Cleaning contractors who look after shopping halls, stations and warehouses can't find enough staff for night work. They need a commercial floor cleaning robot: it scrubs hard floors without a driver, takes up the dirty water and returns to its charging dock. Attendants fill, empty and rinse it, and must see over it. If its power fails, one person must be able to push it away.

It works indoors, close to people, shelves and walls, in splashes of alkaline cleaner. It must take the contractors' stock of 500 mm disc brushes, which have three lugs on a 124 mm circle. Their docks have two pads 150 mm above the floor, 76 mm apart, on a nose that stands 150 mm out from the wall, and give 29 V and 30 A.

The maker is a small works for cleaning machines. At this volume it can't pay off steel moulds for large covers, and its deburring drum takes pieces up to 300 mm long.

| Need | Target or limit |
|---|---|
| Volume | 200 a year |
| Scrubbed path | 500 mm |
| Working speed | 0.9 m/s |
| Clean water carried | 60 L |
| Force on the brush | about 300 N |
| Supply and mean power | 24 V, 1,200 W |
| Running time | 2.1 h, with enough left to reach the dock |
| No wet strip left | on bends down to 0.7 m radius |
| Narrowest passage | 1.0 m |
| Turns round in an aisle of | 1.6 m |
| Height | 1.4 m at most |
| Mass without water | 170 kg at most |
| People | must stop before it touches a standing person |
| Works cost | 9,000 euros at most, moulds spread over 600 machines |

The designer's answer:

I put the floor at z = 0, let the robot drive toward -y and call its left side +x. I expect about 150 kg dry, so 210 kg with water. Rolling takes 0.03 x 210 x 9.81 = 62 N, the wiper blades at most 50 N, the brush at most 135 N, and a start at 0.5 m/s² takes 105 N. That is 352 N, or 18 N m on each of two 200 mm wheels. Braking at 2 m/s² takes 420 N, or 21 N m each.

**Keeping the bend dry**

The robot must turn round in 1.6 m, so two driven wheels steer it by their difference in speed, and their axle stands about 120 mm behind the middle of the length. The brush goes ahead of them. A squeegee behind the tail is the usual place for the pick-up, but the right wheel would then run through dirty water. I put it close behind the brush, ahead of the wheels, 600 mm wide.

Fixed there, it still fails. In a right-hand bend of 0.7 m the wet track reaches 1,026 mm from the turning centre, and the blade's tip only 998 mm. So the squeegee hangs on an arm that swings 20 degrees each way round the brush's axis, which takes the tip to 1,056 mm. A spring centres it.

One sprung caster at the left front and two behind steady the body. With the brush on the centre line, its splash fringe would come within 38 mm of the front caster's swivel axis, and the wheel sweeps 55 mm. Moving the brush 55 mm to the right makes that 89 mm.

**Sixty litres twice**

Side by side, two tanks would let 60 kg wander 248 mm sideways during each run. I stack them: clean water below, dirty water above. The clean tank starts at 448 mm, high enough to feed the brush by gravity through a valve, without a pump. Tanks of 218 and 334 mm end at 1,000 mm, and the suction motor on top ends at 1,175 mm, under a 1,200 mm roof.

At 12 kPa the air presses on the upper tank's roof with about 3 kN, so its wall is 7 mm against 5 mm below, and three hollow posts tie roof to floor. Two of them take tie rods, and the third the exhaust hose. The suction also pulls the lid tight on its 200 mm opening, so it needs no clamps.

**Raising the brush under a low skirt**

The deck must rise 30 mm, and only 34 mm lie between its shroud and the skirt's pinch strip. A single 180 mm pivot arm would tilt the deck by 9.6 degrees and lift it about 66 mm at the skirt's nose. Four parallel 180 mm links keep it level. The deck weighs 269 N, the squeegee's springs take 20 N off and two springs across the links add 47 N: 296 N on the brush.

The bristles rub at a mean radius of 0.193 m. At 300 rpm the motor would give 15 N m and turn that load only up to a friction of 0.26, while a rough floor with 0.4 takes 296 x 0.193 x 0.4 = 23 N m. A larger motor has no room: this one ends at 392 mm and rises 30 mm with the deck, and the shelf begins at 443 mm. So it has a slower gear: at 170 rpm it gives 15 x 300 / 170 = 26 N m for the same current, enough up to a friction of 0.45. Above that the controller reads the motor's current and the lift takes load off; at 0.5 about 27 kg remain.

The lift actuator pulls at half the links' length and leans 34 degrees, which leaves it a lever of 70 mm against the deck's 179 mm. With the squeegee hanging on it the deck needs under 400 N, so under 1,030 N of the actuator's 1,500 N. A second actuator of the same type lifts the squeegee by 25 mm through a Bowden cable, because a rigid rod couldn't follow the swing.

**Wheels and frame**

Between the drive plates lie 374 mm. Two straight gearmotors would have 187 mm each, and motor, brake and encoder alone are 200 mm long. Bevel gearmotors stand upright instead. Each is rated at 27 N m against the 21 N m needed, and turns at 86 rpm for 0.9 m/s.

If the casters go light, a wheel carries 1,030 N; I add half of that sideways. The outer 6204 bearing then sees (1,030 x 35 + 515 x 100) / 31 = 2.8 kN, well below its static rating of over 6 kN. Under the rail this makes 137 N m, which two 6 mm gussets per wheel lead from the drive plate into the rail's inner wall.

The frame is sawn tube, 30 x 40 x 2 and 25 x 25 x 2, and laser-cut S235 plate, welded and powder coated. The squeegee's metal is stainless steel, and both tanks are HDPE.

**Covers without steel moulds**

Injection moulds for tower, skirt and tanks would have only 600 machines to pay for them. The cost limit therefore settles on rotomoulded HDPE, with openings routed afterwards, and a vacuum-formed ABS cap. The shapes follow: the hatch's seat runs out flat at its upper side and the front sensors' scoops are open upward, so both leave the mould. The front caster's cover and the side door are printed. The squeegee's long sheet pieces don't fit the drum, so their edges are broken 0.3 mm on a brush wheel.

**Power, stops and wiring**

2.1 h at 1,200 W take 2,520 Wh. Lead batteries at 35 Wh/kg would weigh 72 kg and bring the robot to 196 kg. A 26 kg lithium iron phosphate pack of 24 V and 120 Ah holds 2,880 Wh.

The motors, an actuator and the brakes are rated at about 80 A together. They run behind a 150 A fuse, a main switch and a 200 A contactor. At 0.9 m/s the robot covers 153 mm in 170 ms of delay and 203 mm while braking; with 285 mm for a foot and for measuring error that makes 641 mm, and I set the safety lidar's field at 650 mm. Stop buttons, a safety edge on the deck and the pinch strip open the contactor, and drop sensors guard stairs. Without power, one knob releases both brakes by cable.

Cables are tied to frame and panel. Those to the deck and cap hang in slack loops. Feed hose and Bowden sheath each hang free in a bow, and the suction hose stretches from 260 to 330 mm, so they follow lift and swing.

**Building and opening it**

The welded frame gets casters and wheel drives, then the complete deck from below. Panel and wiring follow, then shelf and tanks from above, skirt and tower. The battery slides in through the rear opening, and doors, drain hose and cap come last. For service, a side door opens on water valve, strainer and breakers, and the cap on lid and suction motor. Two knobs release the squeegee. The price of the smooth covers is that tower and skirt must come off before a wheel can.

**Check against the brief**

- Path of 500 mm and brush lugs: met, by a 500 mm brush and three keyholes on a 124 mm circle.
- Bend of 0.7 m: the blade's reach covers it; that the free arm swings out far enough against its spring is to be tested. When the robot turns on the spot the water is shut.
- Speed: met. At 0.9 m/s a wheel needs 247 x 0.1 / 2 = 12 N m, and up to 6 more against the brush's torque, of its rated 27.
- Water: 60 L met, as the clean tank holds about 61 L, but the level switch calls for a refill with about 6 L left.
- Brush force: 296 N, met up to a friction of 0.45. Above that it's missed: at 0.5 the motor turns only 26 / (0.193 x 0.5) = 269 N. To hold 296 N there, its gear must be slowed to about 155 rpm. How well the brush scrubs at 170 rpm is to be tested.
- Power and running time: to be tested, since they rest on the mean of 1,200 W. It leaves 360 Wh for the way to the dock. On rough floors the mean is missed: brush and suction at their rated 46 A take 1,104 W, and rolling and blades 112 x 0.9 = 101 W. For these a thriftier suction motor must be found.
- Passage: met, 0.73 m over front caster cover and swung-out wall roller.
- Aisle: met, 1.45 m, if the robot turns with its axle in the middle; that leaves 75 mm on each side.
- Height: met, 1,228 mm over the stop button.
- Filling, emptying and rinsing: met, through the front hatch, the drain hose and the tank lid's 200 mm opening.
- Mass: I budgeted 132 kg. I now expect about 150 kg; met either way.
- Dock: met. The contacts stand 150 mm up and 76 mm apart, behind a 40 A fuse for the 30 A. The handle reaches 100 mm behind the pads, and the nose stands out 150 mm.
- Pushing it away without power: to be tested. The knob frees the brakes, but the gearmotors turn along, and brush and blades may still be down. If they are, it's missed: 62 + 50 + 135 = 247 N and the gears' drag, where handbooks allow one person about 200 N to start. The deck needs a lift by hand, which isn't in the model yet.
- Stopping for people: to be tested. Braking unloads the left tyre, which is why I count on only 2 m/s². Backward it's missed: the lidar looks ahead, and at the dock only 50 mm stay between handle and wall. A second safety lidar must watch the tail; whether it still tells a leg from wall and dock close to them is to be tested, and what stays unseen beside the robot in a turn has to be worked out.
- Cost: not costed. Moulded covers without steel tools, gravity feed and two like actuators serve it.

Weak spots remain. The raised deck closes its slot to 4 mm, and only the pinch strip guards it. If the strip only stopped the lift, a caught finger would stay held. So a relay on the controller board then lowers the deck again, on the logic supply, which the contactor doesn't cut; it is wired so that it can't raise the deck. That strip's lead passes close to the floor plate, so the plate's edge gets trim there. Only the controller keeps deck and squeegee from being raised together, which would drive the squeegee against rail and skirt. The squeegee's actuator could bend its carrier if an end switch were set wrong. Before release the board must get an interlock against the one and a current limit against the other. The board's actuator bridges stand short strokes only. Strongly alkaline cleaner attacks anodised aluminium, so how long the deck's aluminium pieces last in it is to be tested. The controller board lies bare, and needs a lacquer against splashes.

The model that follows still lacks the rear lidar and the deck's lift by hand. Before release:

1. Place the rear lidar, try it at the dock with a dummy leg, and cost the robot with it.
2. Try on a dummy finger how the lift stops and lowers the deck again.
3. Try how well the brush scrubs a rough floor at 170 rpm.
4. Add the deck's lift by hand, the board's interlock, current limit and lacquer, and a thriftier suction motor.

design.py (build123d, millimetres) builds the pieces and their assembly, and ends with product, the parts list, where each made piece names the folder of its shop programs. Its other words: bodies: what moves as one, the first standing still; joins: how the copies of a body hold; joints: a tree, each at 0 in the pose drawn; stops: copies that meet at the end of a range; loops: pins that close a linkage; couples: gears, screws, belts and cables; rolls: how it runs on the floor; springs: their two ends; cables: drawn only; order: each copy with the way it comes from, and how far; show: about six seconds of the product at work; along: threaded on before the wire is fixed; carries: the load of its use; yearly: how many are made in a year; spec: the ratings, loads, sizes and flows of such a product; drives: what moves each axis; tools: tool points with their payload. Part 1 of 5:

FILE: design.py
"""Driverless floor scrubber with a 500 mm disc brush. It drives toward -y; its left side is +x."""
import functools
import math

from build123d import *


# ================================================================ sizes
# ---- covers
SKIRT_TOP, TOWER_TOP, HEIGHT = 292, 1088, 1200
COVER_WALL, CAP_WALL, EDGE, CAP_ROUND, CAP_GAP = 4, 3.6, 7, 24, 0.3
TAIL_FLAT = 90  # half width of the flat at the rear
# Plans: height, half width, nose, y of the widest place, tail, fullness of the front, fullness of the rear
SKIRT_PLANS = [(66, 311, -541, -60, 480, 3, 2.3), (SKIRT_TOP, 315, -545, -60, 484, 3, 2.3)]
TOWER_PLANS = [(SKIRT_TOP, 303, -531, -60, 473, 3, 2.3), (TOWER_TOP, 270, -138, 135, 462, 3.3, 2.3)]
CAP_PLANS = [(TOWER_TOP, 264, -130, 135, 456, 3.3, 2.3), (HEIGHT, 242, -68, 150, 448, 3.3, 2.4)]
TURNS = range(-90, 91, 10)
HUMP, HUMP_ROUND, HUMP_ROOT, HUMP_SLOPE, FOOT_ROUND = 8, 8, 6, 48, 9  # the tower's foot and lower rear stand out of its wall
# The crest of the hump: turn at the foot, then turn and height on the wall
HUMP_CREST = {**{t: (t, 306) for t in (-90, -80, -70, -60, -50, -40, -30, -23, -17)}, -12: (-11, 308), -8: (-6.5, 326), -4: (-5.5, 378), 0: (-5, 440),
              4: (-3, 502), 8: (1, 556), 13: (8, 602), 20: (18, 626), **{t: (t, 632) for t in range(30, 91, 10)}}
SKIRT_CHIN, SKIRT_HEEL, SKIRT_DROP, SKIRT_TUCK = 140, 66, (-185, 55), 18
PINCH_DEEP, PINCH_BITE, PINCH_ENDS = 6, 0.3, (190, -200)  # a switching strip under the chin, wherever the deck rises toward it; x of its left end and y of its right one
TOP_OPENING, FOOT_OPENING, FLOOR_OPENING = (TOWER_PLANS[1], 52), (SKIRT_PLANS[1], 46), (SKIRT_PLANS[0], 20)
SLOT_Z, SLOT_HIGH, SLOT_WIDE = 235, 32, 520
HATCH_Z, HATCH_SINK, HATCH_SEAT, HATCH_HOLE = 722, 13, 272, 233
HATCH_RING, HATCH_LID, HATCH_THREAD, HATCH_PITCH, HATCH_HIGH, HATCH_DEEP = 268, 232, 220, 3, 13, 11
RING_PCD, RING_PILOT = 250, (3.3, 10.5)  # the ring is screwed on from inside; the pilot holes' diameter and depth
HOLLOW_R, HOLLOW_DEEP, HOLLOW_FLOOR, HATCH_BAR = 102, 12, 10, 18
POD_TURN, POD_OUT, POD_WIDE, POD_Z, POD_WALL = -44.5, 33, 106, (78, 217), 3
NOTCH_WIDE, NOTCH_TOP = 62, 163  # the caster arm leaves the skirt here
SONAR_D, TWIN_D, TWIN_PITCH, BUTTON_HOLE, REAR_STOP_AT = 22, 18, 27, 22.5, (-180, 300)
SCOOP_R, SCOOP_SINK, SCOOP_FLARE, SCOOP_DRAFT, SCOOP_ROUND = 17, 8, 40, 2, 6  # each front sonar looks level out of a scoop in the leaning wall
DROP_D, DROP_Z, DROP_TILT, DROP_FIXING = 8, 274, 35, (7, -22)  # a drop sensor's nose, and how far down its window looks
RESET_AT = (160, 330)
FINGER_HOLE = 25  # to lift the cap by, on its left side
INSERT_D, INSERT_FLANGE = 10, 22  # threaded inserts beside the doors; their barrels are as long as two walls are thick
DOOR_Y, DOOR_Z, DOOR_LAP = (-12, 244), (322, 438), (28, 10)  # the service opening in the tower's left side, and how far the door overlaps it
BAY_HALF, BAY_Z, BAY_LAP, BAY_FIXING = 168, (200, 425), 14, (182, (270, 415))  # the battery's opening in skirt and tower; x and heights of its door's screws
BAY_DOOR_T, BAY_KNEE, BAY_BEND, BAY_R, BAY_WING, BAY_LEAN, BAY_Y = 2, 144, 39.5, 110, 66, 1.8, 484  # the door leans on the skirt's edge and on the tower
VENT_D, VENT_PITCH, VENT_Z, VENTS, DUCT_LOW, DUCT_R, DUCT_WALL = 12, 16, 1168, 10, 1157, 55, 4  # the vacuum motor's cooling air: in at the cap's left, out at its rear
POCKET_R, POCKET_WALL, POCKET_FLANGE, POCKET_SHALLOW, POCKET_BACK, POCKET_GAP, POCKET_ROUND = 117, 2.5, 131, 12, -162, 14, 5  # behind the hatch
CONTACT_D, CONTACT_NECK, CONTACT_T, BLOCK_T, CONTACT_STUD, EYE_T = 38, 12, 5, 10, 20, 1.5
EDGE_BREAK = 0.3  # on the cut edges of long sheet pieces that a hand meets
SQUEEZE = 1.04  # rubber sleeves and plugs are so much larger than their holes
SCREEN_Y, SCREEN_CUT = 305, (190, 136)
HINGE_X, HINGE_Y, HINGE_Z, CAP_OPENS = 62, 471, 1092, 122
HANDLE_D, HANDLE_WALL, HANDLE_RUN, HANDLE_END, HANDLE_BEND, HANDLE_R, HANDLE_OUT, HANDLE_UP = 25, 2, 200, 60, 50, 75, 120, 32
HANDLE_FOOT, HANDLE_T, BACKING_T, CLIP_DOWN = (-190, 26), 3, 6, 128

# ---- frame
RAIL, POST = (30, 40, 2, 3), (25, 25, 2, 3)  # width, height, wall, corner
RAIL_X, RAIL_Y, CROSS_Y, FRAME_LOW, FRAME_TOP = 180, (-430, 390), (-415, -145, 200), 160, 200
FLOOR_T, POST_Y, BEARER_Y = 3, (-145, 290), (-270, 340)
FLOOR = FRAME_TOP + FLOOR_T
SHELF_LOW, SHELF_T = 443, 5
BRACKET_TURN, BRACKET_INSET, BRACKET_T, BRACKET_WIDE, BRACKET_LEG = -30, 36, 5, 30, 22
TOWER_SCREW_TURNS, TOWER_SCREW_UP, TOWER_SHOULDER = (-3, 52), 25, 10  # four shoulder screws pin the tower from outside
RIVET_NUT = {4: (6, 10, 6), 5: (7, 12, 7)}  # hole, length, thread
CASTER_X, CASTER_Y, CASTER_HOLES, CASTER_PLATE_T, CASTER_ARM_T = 110, 335, (80, 60), 8, 10
# Casters: wheel, its width, height, trail, race
REAR_CASTER, FRONT_CASTER, END_CASTER = (100, 32, FRAME_LOW - CASTER_PLATE_T, 36, 64), (70, 24, FRAME_LOW - CASTER_ARM_T, 20, 54), (32, 14, 43, 13, 30)
MIDDLE_CASTER = (*END_CASTER[:3], 0, END_CASTER[4])

# ---- wheel drives; lengths along the axle count from the inner face of the drive plate
AXLE_Y, WHEEL_D, WHEEL_WIDE, RIM_D, DRIVE_X, DRIVE_PLATE_T = 110, 200, 50, 170, 187, 8
SHAFT_D, KEY, KEY_LONG, KEY_DEEP, KEYWAY_TO, DRIVE_PCD, PILOT_D = 20, 6, 22, 3.5, 12.8, 80, 56  # keys to DIN 6885
BEARING_D, BEARING_WIDE, BEARINGS_AT, SEAL = 47, 14, (4, 35), (25, 42, 7)
HUB_AT, HUB_LONG, TYRE_AT, KEYS_AT, MOTOR_AT = 61, 25, 21, (-50, 72.5), -67
PILOT_GAP = 0.8  # between the pilots of gear motor and bearing housing, so that both flanges grip the plate
BEARING_FLOAT = PILOT_GAP  # the gear motor alone locates the axle; its bearings can slide so far each way in their housing
GUSSET_T, GUSSET_HIGH, GUSSET_TOE, GUSSET_SNIPE, GUSSET_OFF = 6, 40, 5, 4, 57  # one each side of the gear motor's flange
LEVER_TURN, LEVER_AT, LEVER_LONG, RELEASE_PULL = 55, (42, 208), 28, 8  # each brake's hand release, and the stroke of the knob that pulls both

# ---- brush deck; places count from the brush's axis
BRUSH_X, BRUSH_Y, BRUSH_D = -55, -322, 500
SHROUD_R, SHROUD_T, SHROUD_Z, SHROUD_CORNER, SHROUD_HOLE = 268, 3, (55, 100), 6, 40
SPLASH_T, SPLASH_Z, SPLASH_SLITS, SLIT, BAND_T, BAND_Z, BAND_SCREWS = 3, (2, 78), 77, (2, 50), 1.5, (58, 78), 11
RING_SPAN = 359.5  # the band and the splash skirt close at the rear
SAFETY_EDGE, EDGE_Z, EDGE_SPAN = 20, (BAND_Z[1] + 0.5, SHROUD_Z[1] - SHROUD_CORNER), 240  # all of its back lies on the shroud's straight wall
EDGE_RAIL, EDGE_SCREWS = (5, 9), range(-114, 115, 38)  # the back and the whole depth of its rail, which is screwed on from inside
JOURNAL_D, PEDESTAL_HIGH, YOKE_T, MOTOR_PCD = 130, 13.7, 8, 100
FEED_AT, FEED_PIPE, ANCHOR_R, TAB_R = (-79, -55), (12, 1.5, 120), 180, 90
BRUSH_TOP, LUG_R, LUG_TWIST, LUG_SEAT, DISC_T, GIMBAL_R, GIMBAL_T = 54, 62, 20, (17, 1), 4, 31, 6
BRUSH_HUB_Z = BRUSH_TOP + DISC_T + GIMBAL_T
STRAP_BITE = 0.6  # the band and the straps press so far into the rubber
LINK, LINK_WIDE, LINK_T, LINK_DROP, LINK_Z, EAR_X, PIN_D = 180, 26, 6, 15, (250, 315), 75, 10
LINK_Y = BRUSH_Y + math.sqrt(LINK ** 2 - LINK_DROP ** 2)
# The deck weighs 269 N and the squeegee's springs take 20 N of that; two springs across the links add 47 N, for at most 30 kg on the brush
# 26 N m turn it under that load up to a friction of 0.45. On a rougher floor the lift takes load off until the motor draws its rated 25 A: 27 kg are left at 0.5
LINK_ANCHORS, ANCHOR_UP, STUD = (45, 140), 8, 10  # along the lower and the upper link
BAR_D, EYE_WIDE, TOP_BAR = 14, 20, (-120, 408)  # y and z of the lift actuator's upper eye

# ---- squeegee
# The front caster limits the swing. It keeps the blade behind the brush down to the least turning radius of 0.7 m; on the spot the robot turns with the water shut
SWING, SQUEEGEE_LIFT, SQUEEGEE_FLOAT = 20, 25, 17  # at work it follows the floor 12.6 mm down
ARM_Z, ARM_T, ARM_NECK, BUMPER_R, BUMPER_D = 105, 6, 42, 125, 20
# The blades stand straight; at work 50 N fold them back until its three casters roll
SQUEEGEE_Z, SQUEEGEE_T, SHIM_T, MIDDLE_Y = 49, 3, 1.6, 363
# With its two knobs loose it slips backward out of the carrier. The lift then raises the carrier alone, and the squeegee slides out round the brush, on the floor
CARRIER_R, CARRIER_SPAN, CARRIER_T, CARRIER_GAP, PORT_GASKET, KNOB_R, KNOB_TURN, KNOB_HIGH = (298, 336), 94, 5, 4, (54, 6), 317, 42, 16
FRONT_SHIFT, REAR_SHIFT = -30, 32  # the centres of the two arcs: the channel between them closes toward its ends
# Rolled strips: inner radius, thickness, lower and upper edge
FRONT_WALL, FRONT_BLADE, FRONT_STRAP, FRONT_SPAN = (329, 2, 16, 49), (326, 3, 0, 48), (324.5 + STRAP_BITE, 1.5, 24, 46), 115
REAR_WALL, REAR_BLADE, REAR_STRAP, REAR_SPAN = (305, 2, 16, 49), (307, 3, 0, 48), (310 - STRAP_BITE, 1.5, 24, 46), 151  # 600 across the blade's tips
FRONT_SCREWS, REAR_SCREWS, STRAP_Z = (-52, -26, 0, 26, 52), (-72, -45, -15, 15, 45, 72), 35
BLADE_NOTCHES, BLADE_NOTCH = (-40, -20, 0, 20, 40), (5, 9)
GUIDE_AT, GUIDE_D, GUIDE_BUSH, GUIDE_WELL, END_AT = (92, 302), 12, (22, 1.5, 16), (17.4, 7), (309, 55)  # the bush: thread, pitch, height; the diameter and floor of the well for the post's screw
PORT_AT, EYE_AT = (32, 317), (0, 288)  # the port stands left of the middle, so that the hose swings midway between the right rail and the panel
GUIDE_LAND, GUIDE_FLARE = 3, 0.6  # a bush bears on a short land and widens to both ends: the squeegee pitches and rolls by 2.5 degrees, and the posts can't wedge
HOSE_D, HOSE_BORE, SPIGOT_D, CLINCH_HOLE = 46, 38, 40, 6.4
EXHAUST_D, EXHAUST_END = 40, (52, -98, 195)  # this hose takes the wet air down through a tank post, and out under the electrics
HANGER, SLEEVE_LONG, CABLE_STOP_Y = (-228, 250), 14, 8  # the actuator that lifts it through a Bowden cable lies on the floor plate
LOAD_SPRING, CENTRING_SPRING, DECK_SPRING = (1.3, 22, 6, 68), (1.6, 14, 20, 54), (2, 14, 28, 78)  # wire, outside, active coils, free length

# ---- tanks and electrics
TANK_HALF, TANK_PLAY, TANK_REAR, TANK_WAIST, TANK_TAIL = 248, 4, 408, (150, 300), (212, 180)  # the waist: y and radius; the tail: half width and radius
CLEAN_TANK, RECOVERY_TANK = (-306, 130, 218, 14, 5), (-150, 130, 334, 16, 7)  # front, front corner, height, edge, wall: 60 litres each, the upper one up to its float
FLUTE_Y, FLUTE_DEEP, FLUTE_HALF = 60, 18, 10  # a flute stiffens each side, and takes the cables
RIB_X, RIB_Y, RIB_R = (-140, 20), (-95, 190), 18  # two beads in the recovery tank's floor, which run toward its drain
CLEAN_Z = SHELF_LOW + SHELF_T
RECOVERY_Z = CLEAN_Z + CLEAN_TANK[2]
TANK_TOP = RECOVERY_Z + RECOVERY_TANK[2]
DOME_AT, DOME_R, DOME_HIGH, DOME_DRAFT, LID_HOLE, LID_D = (-60, 70), 130, 76, 4, 200, 228  # through it an arm reaches floor, drain and float
STANDPIPE_AT, STANDPIPE_Z, PIPE_WALL = (BRUSH_X, -3), (405, TANK_TOP - 8), 3
BEND_R, BEND_TURN, BEND_LEGS = 35, 140, (30, 20)  # a return bend throws the dirty water down into the basket, above the full level and away from the float
# Hollow posts tie each tank's roof to its floor, against the water and the suction; they narrow to the mould's parting. The exhaust runs down the first, the tie rods through the others
TANK_POSTS, TUNNEL_D, TUNNEL_DRAFT, DOWEL_HALF = [(62, -65), (-90, 255), (110, 305)], 66, 3, 40
FILLER_AT, FILLER_HOLE, FILLER_HIGH, OUTLET_AT, VALVE_DROP = (0, -225), 70, 42, (215, 140), 50
VALVE_TURN, UNION_THREAD = -40, (26.44, 1.814)  # the strainer's union nut is G 3/4
LEVEL_STEM, FULL_STEM = 208, 88  # the clean tank's float switches with 6 litres left; the recovery tank's at 56, before the ball shuts the suction
DRAIN_AT, DRAIN_DROP, DRAIN_BORE, DRAIN_SOCKET, DRAIN_THREAD, DRAIN_NOTCH = (-72, 355), 66, 30, (34, 54), (41.9, 2.309), 34  # the thread is G 1 1/4
DRAIN_TAIL, DRAIN_SEAT, DRAIN_BEND, DRAIN_LOOP, DRAIN_HIGH, DRAIN_Y = 135, 34, 40, 340, 1000, 518  # the hose is a metre long, and its mouth is stowed above the full level
VACUUM_AT, VACUUM_TURN, FLOAT_HOLE, VACUUM_PCD, VACUUM_NECK, VACUUM_HIGH, MOTOR_PLATE_T = (128, 182), 152, 40, 168, 140, 168, 5
GASKET_T, GASKET_GAP, LID_GASKET_T, COLLAR_T, DUCT_GASKET_T = 10, 7, 6, 20, 14  # soft closed-cell foam, squeezed by 30%
TANK_CLAMP, SIDE_LIP_Y, DRIP_X, DRIP_Y = (96, 5), (-170, -120), 252, (-392, 40)  # the shelf reaches out over the electrics as a roof
BATTERY, BATTERY_Y, TRAY_T, CLAMP_T = (320, 226, 205), 275, 2, 3
TERMINALS = {"plus": (120, 182), "minus": (120, 144), "charge plus": (120, 104), "charge minus": (70, 60), "data": (55, 182)}  # on the battery's rear face
PANEL_X, PANEL_T, PANEL_Y, PANEL_TOP, PANEL_HEEL, PANEL_FEET = 98, 5, (-385, 25), 425, -130, [(78, y) for y in (-370, -210, -172)]
BOARD, BOARD_HOLES, BOARD_AT, STANDOFF = (160, 100, 1.6), [(x, y) for x in (-74, 0, 74) for y in (-44, 44)], (-90, 365), 12
BOARD_PLUGS = {"supply": (-60, -41), "deck lift": (-40, -41), "squeegee lift": (-22, -41), "brush": (12, -41), "vacuum": (23, -41), "valve": (34, -41), "drives": (47, -41),
               "safety": (61, -41), "computer": (61, 41), "skirt sensors": (-36, 41), "tower sensors": (-17, 41), "clean level": (30, 41), "recovery level": (48, 41), "charge": (14, 41)}
# Boxed units: length, width, height, sockets in each row
COMPUTER, DRIVE_CONTROLLER, MOTOR_DRIVER, CONVERTER, SAFETY_RELAY = (150, 100, 48, 6), (120, 84, 36, 8, 4), (84, 84, 36, 3, 2), (90, 56, 24, 2), (90, 70, 24, 4, 3, 4)
CONTACTOR, CHARGE_RELAY, DISTRIBUTOR, EAR_T = (64, 52, 62, 4), (56, 40, 34, 3), (116, 70, 46, 6, 5), 3.5
BREAKERS, STAND_AT, STAND_HIGH, STAND_T = 5, (219, -8), 80, 2  # a stand lifts the breakers to the service door
LIDAR_Y, LIDAR_PCD, SCREEN_WALL_Y, VALVE_AT = -460, 88, -401, (-226, -170, FLOOR + 42)  # the valve stands back, so that its hose follows the deck in one wide bow

UP, DOWN, AHEAD, BACK, LEFT, RIGHT = (0, 0, 1), (0, 0, -1), (0, -1, 0), (0, 1, 0), (1, 0, 0), (-1, 0, 0)
SIDES = (1, -1)
CUT = Mode.SUBTRACT


# ================================================================ features
def outline(points):
    """A face inside points (x, y) or (x, y, corner radius)."""
    with BuildSketch(mode=Mode.PRIVATE) as sketch:
        Polygon(*[p[:2] for p in points], align=None)
        for p in points:
            if len(p) > 2 and p[2]:
                fillet(sketch.vertices().sort_by_distance((*p[:2], 0))[0], p[2])
    face = sketch.sketch.face()
    return face if face.normal_at().Z > 0 else -face


def both_sides(points):
    """A symmetric outline from its +x half."""
    return points + [(-p[0], *p[1:]) for p in reversed(points) if p[0]]


def oblong(x0, x1, y0, y1, r=0):
    return outline([(x0, y0, r), (x1, y0, r), (x1, y1, r), (x0, y1, r)])


def polar(r, angle):
    return r * math.cos(math.radians(angle)), r * math.sin(math.radians(angle))


def around(r, count, start=0):
    return [polar(r, start + 360 * k / count) for k in range(count)]


def corners(size):
    return [(i * size[0] / 2, j * size[1] / 2) for i in SIDES for j in SIDES]


def slab(face, z0, z1, mode=Mode.ADD, plane=Plane.XY):
    extrude(plane.offset(z0) * face, amount=z1 - z0, dir=plane.z_dir, mode=mode)


def block(x0, x1, y0, y1, z0, z1, r=0, mode=Mode.ADD):
    slab(oblong(x0, x1, y0, y1, r), z0, z1, mode)


def rod(d, z0, z1, spots=((0, 0),), mode=Mode.ADD, plane=Plane.XY):
    add([Solid.make_cylinder(d / 2, z1 - z0, Plane(plane.from_local_coords((x, y, z0)), plane.x_dir, plane.z_dir)) for x, y in spots], mode=mode)


def bore(d, z0, z1, spots=((0, 0),), plane=Plane.XY):
    rod(d, z0, z1, spots, CUT, plane)


def pierce(holes):
    """Holes (place, diameter) through a cover's wall."""
    add([place * Solid.make_cylinder(d / 2, 16, Plane.XY.offset(-10)) for place, d in holes], mode=CUT)


def chamfered(profile):
    """Points (radius, z) of a profile whose corners may have a chamfer as a third value."""
    points = []
    for before, p, after in zip(profile[-1:] + profile, profile, profile[1:] + profile[:1]):
        ends = [Vector(*p[:2]) + (Vector(*q[:2]) - Vector(*p[:2])).normalized() * p[2] for q in (before, after)] if len(p) > 2 else [Vector(*p)]
        points += [(round(v.X, 3), round(v.Y, 3)) for v in ends]
    return points


def turned(profile, mode=Mode.ADD):
    revolve(Plane.XZ * outline(chamfered(profile)), Axis.Z, mode=mode)


def groove(d, z0, z1):
    turned([(d / 2, z0), (d, z0), (d, z1), (d / 2, z1)], CUT)


def tapped(d, deep, top, way=-1):
    """A blind tapped hole on the axis: the thread, then three pitches of the drill."""
    bore(d, *sorted((top, top + way * deep)))
    bore(TAP_DRILL[d], *sorted((top, top + way * (deep + 3 * PITCH[d]))))


def countersink(d, top, spots):
    for x, y in spots:
        add(Solid.make_cone(d / 2, 1.12 * d, 0.62 * d, Plane((x, y, top - 0.62 * d))), mode=CUT)


def folded(points, t, r):
    """The section of a sheet of thickness t that lies left of the points, bent with the inner radius r."""
    p = [Vector(*q) for q in points]
    normals = [Vector(-(b - a).Y, (b - a).X).normalized() for a, b in zip(p, p[1:])]
    near, far = [], []
    for q, m, n in zip(p, normals[:1] + normals, normals + normals[-1:]):
        turn, other = m.cross(n).Z, q + (m + n) * (t / (1 + m.dot(n)))
        radii = (0, 0) if abs(turn) < 1e-6 else (r + t, r) if turn > 0 else (r, r + t)
        near.append((q.X, q.Y, radii[0]))
        far.append((other.X, other.Y, radii[1]))
    return outline(near + far[::-1])


def tube(section, length):
    """Sawn rectangular tube along z."""
    w, h, wall, r = section
    with BuildPart() as part:
        with BuildSketch():
            RectangleRounded(w, h, r)
            RectangleRounded(w - 2 * wall, h - 2 * wall, r - wall, mode=CUT)
        extrude(amount=length)
    return part.part


def pipe(d, wall, length):
    with BuildPart() as part:
        with BuildSketch():
            Circle(d / 2)
            Circle(d / 2 - wall, mode=CUT)
        extrude(amount=length)
    return part.part


def rolled(strip, span, holes=(), hole_d=0, hole_z=0, notches=(), notch=(0, 0), broken=0):
    """A strip rolled about z, its middle toward +y; holes and notches in its lower edge stand at angles from there."""
    r, t, z0, z1 = strip
    with BuildPart() as part:
        revolve(Rot(0, 0, 90 - span / 2) * (Plane.XZ * oblong(r, r + t, z0, z1)), Axis.Z, span)
        if broken:
            chamfer(part.edges(), broken)
        if holes:
            add([radial(r - 1, a, hole_z) * Solid.make_cylinder(hole_d / 2, t + 2) for a in holes], mode=CUT)
        if notches:
            add([radial(r - 1, a, z0) * Solid.make_box(notch[0], 2 * notch[1], t + 2, Plane((-notch[0] / 2, -notch[1], 0))) for a in notches], mode=CUT)
    return part.part


def at(origin, z=UP, x=None):
    """A place whose z points along z; its x is level."""
    return Plane(origin, x or (LEFT if abs(Vector(z).normalized().Z) > 0.999 else Vector(UP).cross(Vector(z))), z).location


def radial(r, angle, z):
    way = polar(1, 90 + angle)
    return at((r * way[0], r * way[1], z), (*way, 0))


def spread(place, spots, z=0, flip=False):
    return [place * Pos(x, y, z) * Rot(180 * flip, 0, 0) for x, y in spots]


# ================================================================ the shape of the covers
def plan_at(plans, z):
    (a, b), t = plans, (z - plans[0][0]) / (plans[1][0] - plans[0][0])
    return tuple(u + (v - u) * t for u, v in zip(a, b))


def plan_point(plan, turn):
    """A point on the left half of a plan: turn is -90 at the nose, 0 at the widest place, 90 where the rear flat begins."""
    z, half, nose, waist, tail, n_front, n_rear = plan
    flat, long, n = (TAIL_FLAT, tail - waist, n_rear) if turn > 0 else (0, waist - nose, n_front)
    c, s = math.cos(math.radians(turn)), math.sin(math.radians(turn))
    r = (abs(c) ** n + abs(s) ** n) ** (-1 / n)
    return Vector(flat + (half - flat) * r * c, waist + long * r * s, z)


def wall_at(plans, turn):
    """The straight line that the wall follows at that turn: its foot, its rise per mm of height, and its outward normal."""
    foot = plan_point(plans[0], turn)
    rise = plan_point(plans[1], turn) - foot
    middle = plan_at(plans, (plans[0][0] + plans[1][0]) / 2)
    along = {-90: Vector(1, 0), 0: Vector(0, 1), 90: Vector(-1, 0)}.get(turn) or plan_point(middle, turn + 0.1) - plan_point(middle, turn - 0.1)
    return foot, rise / rise.Z, along.cross(rise).normalized()


def ring(spot, turns=TURNS):
    """A closed, symmetric line round the robot through spot(turn)."""
    other = lambda points: [Vector(-p.X, p.Y, p.Z) for p in reversed(points)]
    ahead, behind = [t for t in turns if t <= 0], [t for t in turns if t >= 0]
    front, rear = [spot(t) for t in ahead], [spot(t) for t in behind]
    back, across = (rear[1] - front[-2]) / (behind[1] - ahead[-2]), Vector(-(rear[-1] - rear[-2]).length / (90 - behind[-2]), 0)
    fore = Vector(back.X, -back.Y, -back.Z)
    curve = lambda points, steps, *ends: Edge.make_spline(points, ends, parameters=steps, scale=False)
    return Wire([curve(other(front) + front[1:], [-180 - t for t in reversed(ahead)] + ahead[1:], fore, back), curve(rear, behind, back, across),
                 Edge.make_line(rear[-1], other(rear)[0]), curve(other(rear), [-t for t in reversed(behind)], across, fore)])


def rim(plans, inset, level, up, radius=0, turns=TURNS):
    """The rings that round the wall, inset deep, over into a roof (up = 1) or floor (up = -1) at the height level(y)."""
    def spot(turn, share):
        foot, rise, normal = wall_at(plans, turn)
        foot -= normal * (radius or inset)
        centre = foot + rise * (level(foot.Y) - up * (radius or inset) - foot.Z)
        return centre + (normal * (1 - share) + Vector(0, 0, up * share)).normalized() * (radius - inset) if radius else centre

    return [ring(lambda turn: spot(turn, k / 4), turns) for k in range(5 if radius else 1)]


def skin(*bands):
    """The solid inside bands of rings that follow on each other; the first and the last ring are flat."""
    faces = [f for band in bands if len(band) > 1 for f in Shell.make_loft(band, ruled=len(band) == 2).faces()]
    solid = Solid(Shell([*faces, Face(bands[0][0]), Face(bands[-1][-1])]))
    return solid if solid.volume > 0 else -solid


def rounded_body(low, high, *under):
    return skin(*under, low[::-1], [low[0], high[0]], high)


def on_wall(plans, turn, z):
    """The point of the wall at that turn and height, and the wall's normal there."""
    foot, rise, normal = wall_at(plans, turn)
    return foot + rise * (z - foot.Z), normal


def hump_body(inset):
    """The tower's foot and lower rear: they stand out of the wall, and round over into it along a crest."""
    turns = list(HUMP_CREST)

    def spot(turn, angle, run=0):
        k = turns.index(turn)
        (before, _), (point, normal), (after, _) = (on_wall(TOWER_PLANS, *HUMP_CREST[turns[min(max(j, 0), len(turns) - 1)]]) for j in (k - 1, k, k + 1))
        up = normal.cross({-90: Vector(1, 0), 90: Vector(-1, 0)}.get(turn) or after - before).normalized()
        c, s = math.cos(math.radians(angle)), math.sin(math.radians(angle))
        return point + normal * (HUMP - HUMP_ROUND) + (normal * c + up * s) * (HUMP_ROUND - inset) + (up * c - normal * s) * run

    foot = rim(TOWER_PLANS, inset - HUMP, lambda y: SKIRT_TOP + HUMP, -1, FOOT_ROUND - HUMP, turns)
    crest = [ring(lambda turn: spot(turn, HUMP_SLOPE * k / 2), turns) for k in range(3)]
    buried = ring(lambda turn: spot(turn, HUMP_SLOPE, 14), turns)
    lid = ring(lambda turn: Vector((p := plan_point(TOWER_PLANS[0], turn)).X / 2, p.Y / 3 + 50, 680), turns)
    return skin(foot[::-1], [foot[0], crest[0]], crest, [crest[-1], buried], [buried, lid])


def skirt_foot(y):
    """Height of the skirt's lower edge: high over the deck, low over the wheels."""
    t = min(max((y - SKIRT_DROP[0]) / (SKIRT_DROP[1] - SKIRT_DROP[0]), 0), 1)
    return SKIRT_CHIN + (SKIRT_HEEL - SKIRT_CHIN) * t * t * (3 - 2 * t)


def opening(plan, inset):
    """A flat face of arcs that follows a plan, inset from it."""
    with BuildSketch(mode=Mode.PRIVATE) as sketch:
        with BuildLine():
            spots = [plan_point(plan, t) - wall_at([plan, (plan[0] + 1, *plan[1:])], t)[2] * inset for t in range(-90, 87, 11)]
            for k in range(0, 16, 2):
                ThreePointArc(*[(p.X, p.Y) for p in spots[k:k + 3]])
            Line((spots[-1].X, spots[-1].Y), (0, spots[-1].Y))
            mirror(about=Plane.YZ)
        make_face()
    face = sketch.sketch.face()
    return face if face.normal_at().Z > 0 else -face


def wall_place(plans, turn, z, side=1):
    point, normal = on_wall(plans, turn, z)
    return at((side * point.X, point.Y, z), (side * normal.X, normal.Y, normal.Z))


def tail_place(plans, x, z):
    point, normal = on_wall(plans, 90, z)
    return at((x, point.Y, z), normal)


def seek_place(plans, z, low, high, short):
    """The place on the left wall at that height, between two turns, where short(point) ceases to hold."""
    while high - low > 1e-6:
        turn = (low + high) / 2
        low, high = (turn, high) if short(on_wall(plans, turn, z)[0]) else (low, turn)
    return wall_place([plan_at(plans, z + k) for k in (-1, 1)], low, z)


def flank_place(plans, y, z):
    return seek_place(plans, z, -80, 80, lambda p: p.Y < y)


def quarter_place(plans, x, z):
    """A place where the rear wall curves away from its flat."""
    plane = Plane(seek_place(plans, z, 0, 89, lambda p: p.X > abs(x)))
    return at((x, plane.origin.Y, z), (math.copysign(plane.z_dir.X, x), plane.z_dir.Y, plane.z_dir.Z))


def levelled(place):
    """The same place, its z turned level."""
    plane = Plane(place)
    return at(plane.origin, (plane.z_dir.X, plane.z_dir.Y, 0))


# ================================================================ places
PITCH = {3: 0.5, 4: 0.7, 5: 0.8, 6: 1, 8: 1.25, 12: 1.75}
TAP_DRILL = {3: 2.5, 4: 3.3, 5: 4.2, 6: 5, 8: 6.8}
HOME, DECK = Location(), Pos(BRUSH_X, BRUSH_Y, 0)
FRONT_ARC, REAR_ARC = DECK * Pos(0, FRONT_SHIFT, 0), DECK * Pos(0, REAR_SHIFT, 0)
DRIVES = [at((s * DRIVE_X, AXLE_Y, WHEEL_D / 2), (s, 0, 0)) for s in SIDES]
HATCH = Plane(wall_place(TOWER_PLANS, -90, HATCH_Z)).offset(-HATCH_SINK)
RING_SCREWS = around(RING_PCD / 2, 6, 30)
POD_WAY = Vector(*tuple(wall_at(SKIRT_PLANS, POD_TURN)[2])[:2]).normalized()
POD = at((*tuple(on_wall(SKIRT_PLANS, POD_TURN, NOTCH_TOP)[0] + POD_WAY * POD_OUT)[:2], 0), UP, POD_WAY)
HANDLE = tail_place(TOWER_PLANS, 0, 1008)
CHARGER = tail_place(SKIRT_PLANS, 0, 150)
PANEL = at((PANEL_X + PANEL_T, 0, 0), LEFT)
PANEL_BACK = at((PANEL_X, 0, 0), RIGHT)
VACUUM = Pos(*VACUUM_AT, TANK_TOP) * Rot(0, 0, VACUUM_TURN)
EAR_ANGLES = (100, 220, 340)
VACUUM_EARS, FLOAT_EARS = [polar(VACUUM_PCD / 2, angle) for angle in EAR_ANGLES], around(43, 2)
POCKET = HATCH.location * Pos(0, 0, -COVER_WALL) * Rot(0, 180, 0)
DRAIN_Z = RECOVERY_Z - DRAIN_DROP
DRAIN_SPIGOT = at((DRAIN_AT[0], DRAIN_AT[1] + DRAIN_SOCKET[0], DRAIN_Z), BACK)
DRAIN = DRAIN_SPIGOT * Pos(0, 0, DRAIN_TAIL - DRAIN_SEAT)
YOKE_Z = SHROUD_Z[1] + PEDESTAL_HIGH
SQUEEGEE_TOP = SQUEEGEE_Z + SQUEEGEE_T
CARRIER_Z = SQUEEGEE_TOP + CARRIER_GAP
CARRIER_TOP = CARRIER_Z + CARRIER_T
KNOBS = [polar(KNOB_R, 90 - s * KNOB_TURN) for s in SIDES]
GUIDE_TOP = ARM_Z - 3 + GUIDE_WELL[1] + SQUEEGEE_FLOAT
LINK_X = EAR_X + LINK_T + 1.3  # the links' inner faces
LINK_WAY = Vector(0, BRUSH_Y - LINK_Y, -LINK_DROP) / LINK
LIFT_EYE, LIFT_TOP = Vector(BRUSH_X, LINK_Y, LINK_Z[0]) + LINK_WAY * LINK / 2, Vector(BRUSH_X, *TOP_BAR)
ACTUATOR_LONG = (LIFT_TOP - LIFT_EYE).length
LIFT_STROKE = ACTUATOR_LONG - (LIFT_TOP - LIFT_EYE - Vector(0, 0, LINK_DROP)).length
HANG = Vector(*HANGER, FLOOR + SLEEVE_LONG + EYE_WIDE / 2)
PIVOTS = [(y, z - drop) for y, drop in ((LINK_Y, 0), (BRUSH_Y, LINK_DROP)) for z in LINK_Z]
GUIDES, ENDS = ([(s * x, y) for s in SIDES] for x, y in (GUIDE_AT, END_AT))
BUMPERS = [polar(BUMPER_R, 90 + s * (SWING + math.degrees(math.asin((ARM_NECK + BUMPER_D / 2) / BUMPER_R)))) for s in SIDES]
BAND_ANGLES = [360 * k / BAND_SCREWS for k in range(-(BAND_SCREWS // 2), BAND_SCREWS // 2 + 1)]
SLIT_ANGLES = [360 * k / SPLASH_SLITS for k in range(-(SPLASH_SLITS // 2), SPLASH_SLITS // 2 + 1)]
FACING_AHEAD = DECK * Rot(0, 0, 180)
SHELF_SCREWS = [(s * RAIL_X, y) for s in SIDES for y in (-200, 40, 240)]
RODS = TANK_POSTS[1:]
BATTERY_ROD, CLAMP_FOOT = (0, BATTERY_Y - BATTERY[1] / 2 - 12), (0, BATTERY_Y + BATTERY[1] / 2 + 24)
HANDLE_HOLES, SCREEN_HOLES, CONTACT_HOLES = [(s * 48, y) for s in SIDES for y in (14, -80, -176)], corners((206, 120)), [(s * 38, 0) for s in SIDES]


def bracket_place(wall, inset):
    """On the skirt's top, so far behind a level place on a wall; x points outward."""
    spot = (wall * Pos(0, 0, -inset)).position
    return at((spot.X, spot.Y, SKIRT_TOP), UP, Plane(wall).z_dir)


def ears(unit):
    return [(s * (unit[0] / 2 + 7), 0) for s in SIDES]


def on_panel(y, z):
    return PANEL * Pos(y, z, 0)


def on_floor(x, y):
    return Pos(x, y, FLOOR) * Rot(0, 0, 90)


TOWER_SCREWS = [levelled(wall_place(TOWER_PLANS, turn, SKIRT_TOP + TOWER_SCREW_UP, s)) * Pos(0, 0, HUMP + 0.5) for turn in TOWER_SCREW_TURNS for s in SIDES]
NOSE_BRACKETS = [bracket_place(levelled(wall_place(SKIRT_PLANS, BRACKET_TURN, SKIRT_TOP, s)), BRACKET_INSET) for s in SIDES]
TOWER_BRACKETS = [bracket_place(p, TOWER_SHOULDER + BRACKET_LEG) for p in TOWER_SCREWS]
BRACKETS = NOSE_BRACKETS + TOWER_BRACKETS
FRONT_SONARS = [levelled(wall_place(TOWER_PLANS, -64, 568, s)) * Pos(0, 0, -SCOOP_SINK) * Rot(-SCOOP_DRAFT, 0, 0) for s in SIDES]
SKIRT_SONARS = [wall_place(SKIRT_PLANS, turn, z, s) for turn, z in ((-18, 232), (70, 160)) for s in SIDES]
TWINS = [wall_place(SKIRT_PLANS, -65, 270, s) for s in SIDES]
# Each drop sensor sees a field of 45 degrees, so that the front pair covers the tracks of both wheels. One more looks out beside the front caster, and two behind
DROPS = [levelled(wall_place(SKIRT_PLANS, turn, DROP_Z, s)) for turn, s in ((-73, 1), (-73, -1), (-34, 1), (58, 1), (58, -1))]
DROP_TOP = SKIRT_TOP - COVER_WALL - DROP_Z
DROP_HOLES = [Pos(s * DROP_FIXING[0], DROP_TOP, DROP_FIXING[1]) * Rot(-90, 0, 0) for s in SIDES]
DROP_SCREWS = [p * hole * Pos(0, 0, COVER_WALL) for p in DROPS for hole in DROP_HOLES]
POD_SCREWS = [wall_place(SKIRT_PLANS, POD_TURN + t, 185) for t in (-5, 5)]
BUTTONS, RESET = [wall_place(CAP_PLANS, -90, 1146), Pos(*REAR_STOP_AT, HEIGHT)], Pos(*RESET_AT, HEIGHT)
MAIN_SWITCH, RELEASE = wall_place(SKIRT_PLANS, 35, 250), wall_place(SKIRT_PLANS, 45, 250)
DOOR_INSERTS = [flank_place(TOWER_PLANS, y + s * DOOR_LAP[0] / 2, sum(DOOR_Z) / 2) * Pos(0, 0, HUMP - 0.2) for y, s in zip(DOOR_Y, (-1, 1))]
BAY_INSERTS = [quarter_place(plans, s * (BAY_FIXING[0] - 0.6 * out), z) * Pos(0, 0, out) for plans, z, out in zip((SKIRT_PLANS, TOWER_PLANS), BAY_FIXING[1], (-0.4, HUMP - 0.4)) for s in SIDES]
BAY_DOOR = at((0, BAY_Y, SKIRT_TOP - EDGE), (0, *polar(1, BAY_LEAN)))
VENT_ROW = [VENT_PITCH * (k - (VENTS - 1) / 2) for k in range(VENTS)]
DRAIN_CLIP = HANDLE * Pos(0, -CLIP_DOWN, HANDLE_T)
LEAVES = [(TOWER_PLANS, 1062, COVER_WALL), (CAP_PLANS, 1122, CAP_WALL)]
HINGE_SCREWS = [[tail_place(plans, s * HINGE_X + x, z) for s in SIDES for x in (-12, 12)] for plans, z, _ in LEAVES]
HINGE_STRIP = tail_place(CAP_PLANS, 0, LEAVES[1][1])
LEVEL_SWITCHES = [at((165, -200, RECOVERY_Z)), at((-180, 190, TANK_TOP))]
PANEL_UNITS = {"Computer": (COMPUTER, [on_panel(-290, 365)]), "Drive controller": (DRIVE_CONTROLLER, [on_panel(-58, 258)]),
               "Motor driver": (MOTOR_DRIVER, [on_panel(-200, 258), on_panel(-320, 258)]),
               "Converter": (CONVERTER, [PANEL_BACK * Pos(280, 385, 0)]), "Safety relay": (SAFETY_RELAY, [PANEL_BACK * Pos(280, 290, 0)])}
STAND = Pos(*STAND_AT, FLOOR + STAND_HIGH) * Rot(0, 0, -90)
FLOOR_UNITS = {"Contactor": (CONTACTOR, [on_floor(36, 98)]), "Charge relay": (CHARGE_RELAY, [on_floor(205, 222)]), "Distributor": (DISTRIBUTOR, [STAND])}
PANEL_SCREWS, FLOOR_SCREWS = ([p for size, places in units.values() for place in places for p in spread(place, ears(size), EAR_T)] for units in (PANEL_UNITS, FLOOR_UNITS))
VALVE_FEET = [(VALVE_AT[0] + x, VALVE_AT[1]) for x in (-23, 23)]
LIDAR_FEET = [(x, LIDAR_Y + y) for x, y in around(LIDAR_PCD / 2, 3, 30)]
FLOOR_FEET = [(p.position.X, p.position.Y) for p in FLOOR_SCREWS[:-2]] + LIDAR_FEET + VALVE_FEET

TOWER_HOLES = [*((p, SONAR_D) for p in FRONT_SONARS), *((p, 4.5) for p in spread(HATCH.location, RING_SCREWS)), *((p, 6.6) for p in spread(HANDLE, HANDLE_HOLES)),
               *((p, 5.5) for p in [*HINGE_SCREWS[0], HANDLE * Pos(0, -CLIP_DOWN)]),
               *((p, 8.2) for p in TOWER_SCREWS), *((p, INSERT_D) for p in DOOR_INSERTS + BAY_INSERTS[2:])]
DRAIN_HOLE = (at((DRAIN_AT[0], plan_at(TOWER_PLANS, DRAIN_Z)[4] + HUMP, DRAIN_Z), BACK), 50)
SKIRT_HOLES = [*((p, SONAR_D) for p in SKIRT_SONARS), *((q, TWIN_D) for p in TWINS for q in spread(p, [(s * TWIN_PITCH / 2, 0) for s in SIDES])),
               *((p, DROP_D + 0.4) for p in DROPS), *((p, 4.5) for p in POD_SCREWS), *((p, 10.5) for p in BRACKETS), *((p, INSERT_D) for p in BAY_INSERTS[:2]),
               *((p, CONTACT_NECK + 0.5) for p in spread(CHARGER, CONTACT_HOLES)), (MAIN_SWITCH, BUTTON_HOLE), (RELEASE, BUTTON_HOLE)]
CAP_HOLES = [*((p, BUTTON_HOLE) for p in BUTTONS), (wall_place(CAP_PLANS, -5, 1118), FINGER_HOLE), *((p, 5.5) for p in HINGE_SCREWS[1]), *((p, 4.5) for p in spread(Pos(0, SCREEN_Y, HEIGHT), SCREEN_HOLES)),
             (RESET, BUTTON_HOLE), *((p, VENT_D) for v in VENT_ROW for p in (flank_place(CAP_PLANS, VACUUM_AT[1] + v, VENT_Z), tail_place(CAP_PLANS, v, VENT_Z)))]


# ================================================================ covers
@functools.cache
def tower_body(inset):
    with BuildPart() as part:
        wall, hump = rounded_body(rim(TOWER_PLANS, inset, lambda y: SKIRT_TOP + 6, -1), rim(TOWER_PLANS, inset, lambda y: TOWER_TOP, 1, EDGE)), hump_body(inset)
        add([wall, hump])
        fillet(new_edges(wall, hump, combined=part.part), HUMP_ROOT + inset)
        for rise in (0, 20):  # the hatch's seat; its upper side runs out flat, to leave the mould
            with BuildSketch(HATCH.offset(rise - inset)):
                with Locations((0, 0.8 * rise - 0.06 * inset)):
                    Circle(HATCH_SEAT / 2 + 1.5 * rise + 0.27 * inset)
        loft(mode=CUT)
        fillet(part.edges(Select.LAST).filter_by(lambda e: HATCH.to_local_coords(e @ 0.5).Z > 0.5 - inset and e.length > 60), FOOT_ROUND - inset)
        for place in FRONT_SONARS:  # the scoops are open upward, to leave the mould
            for out in (0, 40):
                r = SCOOP_R + inset * math.tan(math.radians(45 - SCOOP_FLARE / 2)) + out * math.tan(math.radians(SCOOP_FLARE))
                with BuildSketch(Plane(place).offset(out - inset)):
                    with Locations((0, 20)):
                        SlotCenterToCenter(40, 2 * r, rotation=90)
            loft(mode=CUT)
            fillet(part.edges(Select.LAST).filter_by(lambda e: (p := Plane(place).to_local_coords(e @ 0.5)).Z > 0.5 - inset and p.length < 62 and e.geom_type != GeomType.LINE and e.length > 16), SCOOP_ROUND - inset)
    return part.part


def door_opening():
    return oblong(*DOOR_Y, *DOOR_Z, 15)


def bay_opening():
    """Seen from behind; y is the height."""
    return oblong(-BAY_HALF, BAY_HALF, *BAY_Z, 6)


def waist_opening(*notches):
    """The opening in the skirt's top and the tower's foot; it runs out to the rear, where the battery passes."""
    with BuildSketch(mode=Mode.PRIVATE) as sketch:
        add([opening(*FOOT_OPENING), oblong(-BAY_HALF, BAY_HALF, BATTERY_Y, 510, 8), *notches])
    return sketch.sketch.face()


def foot_opening():
    """The tower's foot is notched round the skirt's screws and its own brackets."""
    half = BRACKET_WIDE / 2 + 3
    return waist_opening(*[Pos(0, 0, -SKIRT_TOP) * p * oblong(-40, reach, -half, half, 4) for places, reach in ((NOSE_BRACKETS, 12), (TOWER_BRACKETS, BRACKET_LEG + 1)) for p in places])


def make_tower():
    with BuildPart() as part:
        add(tower_body(0))
        add(tower_body(COVER_WALL), mode=CUT)
        slab(opening(*TOP_OPENING), TOWER_TOP - 10, TOWER_TOP + 1, CUT)
        slab(foot_opening(), SKIRT_TOP - 1, SKIRT_TOP + 8, CUT)
        slab(bay_opening(), -500, -400, CUT, Plane.XZ)
        bore(HATCH_HOLE, -10, 1, plane=HATCH)
        slab(door_opening(), 200, 330, CUT, Plane.YZ)
        pierce([*TOWER_HOLES, DRAIN_HOLE])
    return part.part


def make_service_door():  # behind it lie the hand valve, the strainer and the breakers
    (y0, y1), (z0, z1) = ((low - lap, high + lap) for (low, high), lap in zip((DOOR_Y, DOOR_Z), DOOR_LAP))
    with BuildPart() as part:
        slab(outline(chamfered([(y0, z0, 8), (y1, z0, 8), (y1, z1, 8), (y0, z1, 8)])), 200, 330, plane=Plane.YZ)
        add(hump_body(0.25 - COVER_WALL), mode=Mode.INTERSECT)
        add(hump_body(-0.1), mode=CUT)
        chamfer(part.edges().group_by(Axis.Y)[-1].sort_by(SortBy.LENGTH)[-2:], 1)
        pierce([(p * Pos(0, 0, COVER_WALL), INSERT_D + 2) for p in DOOR_INSERTS])
    return part.part


def make_battery_door(broken=EDGE_BREAK):  # behind it lie the battery's terminals, fuses and clamp; with the drain hose unclipped, the battery slides out on its tray
    x, z = polar(BAY_WING, -BAY_BEND)
    low, high = BAY_Z[0] - BAY_LAP - BAY_DOOR.position.Z, BAY_Z[1] + BAY_LAP - BAY_DOOR.position.Z
    with BuildPart() as part:
        slab(folded([(-BAY_KNEE - x, z), (-BAY_KNEE, 0), (BAY_KNEE, 0), (BAY_KNEE + x, z)], BAY_DOOR_T, BAY_R), -high, -low, plane=Plane.XZ)
        if broken:
            upright = part.edges().filter_by(Axis.Y).sort_by(Axis.X)
            chamfer([*part.edges().filter_by(Plane.XZ), *upright[:2], *upright[-2:]], broken)
        for place in BAY_INSERTS:  # the slots let it come straight off the inserts
            spot = (BAY_DOOR.inverse() * place).position
            with BuildSketch(Plane(Pos(spot) * Rot(0, math.copysign(BAY_BEND, spot.X), 0))):
                with Locations((math.copysign(1.5, spot.X), 0)):
                    SlotCenterToCenter(4, INSERT_D + 1)
            extrude(amount=6, both=True, mode=CUT)
    return part.part


def pocket_body(out):
    """The room in the filler pocket, grown by out; z points into the tower. Its floor is level, and its back upright."""
    floor, back = RECOVERY_Z + POCKET_GAP + POCKET_WALL - out, POCKET_BACK + out
    front, knee, top = (tuple((POCKET.inverse() * Pos(0, y, z)).position)[1:] for y, z in ((back - 100, floor), (back, floor), (back, floor + 130)))
    shallow, edge = POCKET_SHALLOW + out, POCKET_FLANGE + 10
    step = front[0] + (shallow - front[1]) * (knee[0] - front[0]) / (knee[1] - front[1])
    with BuildPart() as part:
        turned([(0, 0), (POCKET_R + out, 0), (POCKET_R + out - 9, 170), (0, 170)])  # 3 degrees of draft
        slab(outline([(-edge, 0), (-edge, shallow), (step, shallow, 12 - out), (*knee, 14 + out), top, (top[0], 0)]), -edge, edge, Mode.INTERSECT, Plane.YZ)
        fillet([e for e in part.faces().filter_by(GeomType.CONE).edges() if min((e @ 0).Z, (e @ 1).Z) > 1], POCKET_ROUND + out)
    return part.part


POCKET_HOLES = [(POCKET.inverse() * at((*FILLER_AT, RECOVERY_Z + POCKET_GAP), DOWN), FILLER_HOLE + 14), *((p, 4.5) for p in spread(HOME, RING_SCREWS, POCKET_WALL))]


def make_filler_pocket():  # closes the hatch off from the electrics: what is spilt or overflows runs out again over the hatch's lip
    with BuildPart() as part:
        add(pocket_body(POCKET_WALL))
        rod(2 * POCKET_FLANGE, 0, POCKET_WALL)
        add(pocket_body(0), mode=CUT)
        add(POCKET_HOLES[0][0] * Solid.make_cylinder(POCKET_HOLES[0][1] / 2, 6, Plane.XY.offset(-4)), mode=CUT)
        bore(4.5, 0, POCKET_WALL, RING_SCREWS)
    return part.part


def make_filler_collar():  # sticks under the pocket's floor, and seals it to the tank's roof
    return pipe(122, 12, COLLAR_T)

@functools.cache
def skirt_body(inset):
    floor = ring(lambda turn: (p := plan_point(SKIRT_PLANS[0], turn)) - Vector(p.X / 2, p.Y / 2, 10 - inset))
    tuck = rim(SKIRT_PLANS, inset, skirt_foot, -1, SKIRT_TUCK)
    return rounded_body(tuck, rim(SKIRT_PLANS, inset, lambda y: SKIRT_TOP, 1, EDGE), [floor, tuck[-1]])


def arm_notch(inner=-80, outer=0):
    return POD * oblong(inner, outer, -NOTCH_WIDE / 2, NOTCH_WIDE / 2)


@functools.cache
def make_skirt():
    with BuildPart() as part:
        add(skirt_body(0))
        add(skirt_body(COVER_WALL), mode=CUT)
        slab(waist_opening(), SKIRT_TOP - 10, SKIRT_TOP + 1, CUT)
        slab(bay_opening(), -500, -400, CUT, Plane.XZ)
        slab(opening(*FLOOR_OPENING), 0, 170, CUT)
        slab(arm_notch(), 100, NOTCH_TOP, CUT)
        with BuildSketch(Plane.XZ.offset(380)):
            with Locations((0, SLOT_Z)):
                SlotOverall(SLOT_WIDE, SLOT_HIGH)
        extrude(amount=200, mode=CUT)
        pierce([*SKIRT_HOLES, *((p, 3.4) for p in DROP_SCREWS)])
        countersink(3, SKIRT_TOP, [tuple(p.position)[:2] for p in DROP_SCREWS])
    return part.part


@functools.cache
def cap_body(inset):
    return rounded_body(rim(CAP_PLANS, inset, lambda y: TOWER_TOP + CAP_GAP - 3 * inset, -1), rim(CAP_PLANS, inset, lambda y: HEIGHT, 1, CAP_ROUND))


def screen_cut():
    return oblong(-SCREEN_CUT[0] / 2, SCREEN_CUT[0] / 2, SCREEN_Y - SCREEN_CUT[1] / 2, SCREEN_Y + SCREEN_CUT[1] / 2, 5)


def make_cap():
    with BuildPart() as part:
        add(cap_body(0))
        add(cap_body(CAP_WALL), mode=CUT)
        slab(screen_cut(), HEIGHT - 10, HEIGHT + 1, CUT)
        pierce(CAP_HOLES)
    return part.part


def make_air_duct():  # leads cool air from the cap's left vents to the vacuum motor's cooling fan, and keeps the warm air from it
    (x, y), half = VACUUM_AT, VENT_ROW[-1] + VENT_PITCH
    with BuildPart() as part:
        for inset, mode in ((0, Mode.ADD), (DUCT_WALL, CUT)):
            r = DUCT_R - inset
            plan = [(x - r, y - r, r - 1), (x + 30, y - r, 20), (x + 85, y - half + inset, 20), (x + 140, y - half + inset)]
            slab(outline(plan + [(p[0], 2 * y - p[1], *p[2:]) for p in reversed(plan)]), DUCT_LOW + inset * 0.75, HEIGHT, mode)
        add(cap_body(CAP_WALL + 0.1), mode=Mode.INTERSECT)
        bore(84, DUCT_LOW, DUCT_LOW + DUCT_WALL, [VACUUM_AT])
    return part.part


def make_duct_gasket():  # sticks under the duct, and lands on the motor's shoulder as the cap shuts
    return pipe(106, 13, DUCT_GASKET_T)


def make_pod():
    """The cover of the front caster; x points away from the skirt."""
    half, back = POD_WIDE / 2, -70
    with BuildPart() as part:
        for inset, mode in ((0, Mode.ADD), (POD_WALL, CUT)):
            with BuildPart(mode=mode) as solid:
                slab(outline([(back - 30, inset - half), (half - inset, inset - half, 40 - inset), (half - inset, half - inset, 40 - inset), (back - 30, half - inset)]), POD_Z[0] - inset, POD_Z[1] - inset)
                chamfer(solid.edges().group_by(Axis.Z)[-1].filter_by(lambda e: e.center().X > back), 16 - 0.6 * inset)
                fillet(solid.edges().filter_by(lambda e: abs(e.center().Z - POD_Z[1] + 16 + 0.4 * inset) < 0.1 and e.center().X > back), 24 - inset)
        for s in SIDES:  # screw bosses
            block(back, -18, *sorted((s * 34, s * (half - 1))), 176, 195)
            block(back, -18, *sorted((s * 34, s * 38)), 195, POD_Z[1] - 2)
        add(POD.inverse() * rounded_body(rim(SKIRT_PLANS, -0.1, lambda y: 60, -1), rim(SKIRT_PLANS, -0.1, lambda y: SKIRT_TOP, 1)), mode=CUT)
        for place in POD_SCREWS:
            bore(3.3, -1, 14, plane=Plane(POD.inverse() * place))
    return part.part


HATCH_RING_PROFILE = [(HATCH_THREAD / 2, -HATCH_DEEP), (HATCH_HOLE / 2 - 0.5, -HATCH_DEEP, 1), (HATCH_HOLE / 2 - 0.5, 0), (HATCH_RING / 2, 0), (HATCH_RING / 2, 7), (HATCH_RING / 2 - 7, HATCH_HIGH), (HATCH_LID / 2 + 2, HATCH_HIGH, 2),
                      (HATCH_LID / 2 + 2, HATCH_HIGH - 4), (HATCH_THREAD / 2, HATCH_HIGH - 4)]
HATCH_LID_PROFILE = [(0, -HATCH_DEEP), (HATCH_THREAD / 2, -HATCH_DEEP, 2), (HATCH_THREAD / 2, HATCH_HIGH - 4), (HATCH_LID / 2, HATCH_HIGH - 4), (HATCH_LID / 2, HATCH_HIGH + 1, 2), (0, HATCH_HIGH + 1)]
HATCH_RELIEF = (HATCH_THREAD - 5, HATCH_HIGH - 9, HATCH_HIGH - 4)


def make_hatch_ring():
    with BuildPart() as part:
        turned(HATCH_RING_PROFILE)
        bore(RING_PILOT[0], 0, RING_PILOT[1], RING_SCREWS)
    return part.part


def hollow(side, inset=0):
    """One of the two finger hollows beside the hatch's bar."""
    with BuildSketch(mode=Mode.PRIVATE) as sketch:
        Circle(HOLLOW_R - inset)
        with Locations((side * (HATCH_BAR / 2 + 190), 0)):
            Circle(190 - inset, mode=Mode.INTERSECT)
        fillet([v for v in sketch.vertices() if abs(v.Y) > 30], max(20 - inset, 9))
    return sketch.sketch.face()


def make_hatch_lid():
    top = HATCH_HIGH + 1
    with BuildPart() as part:
        turned(HATCH_LID_PROFILE)
        groove(*HATCH_RELIEF)
        for s in SIDES:
            slab(hollow(s), top - HOLLOW_DEEP, top, CUT)
        fillet([e for f in part.faces().filter_by(Plane.XY) if abs(f.center().Z - top + HOLLOW_DEEP) < 0.01 for e in f.edges()], HOLLOW_FLOOR)
    return part.part
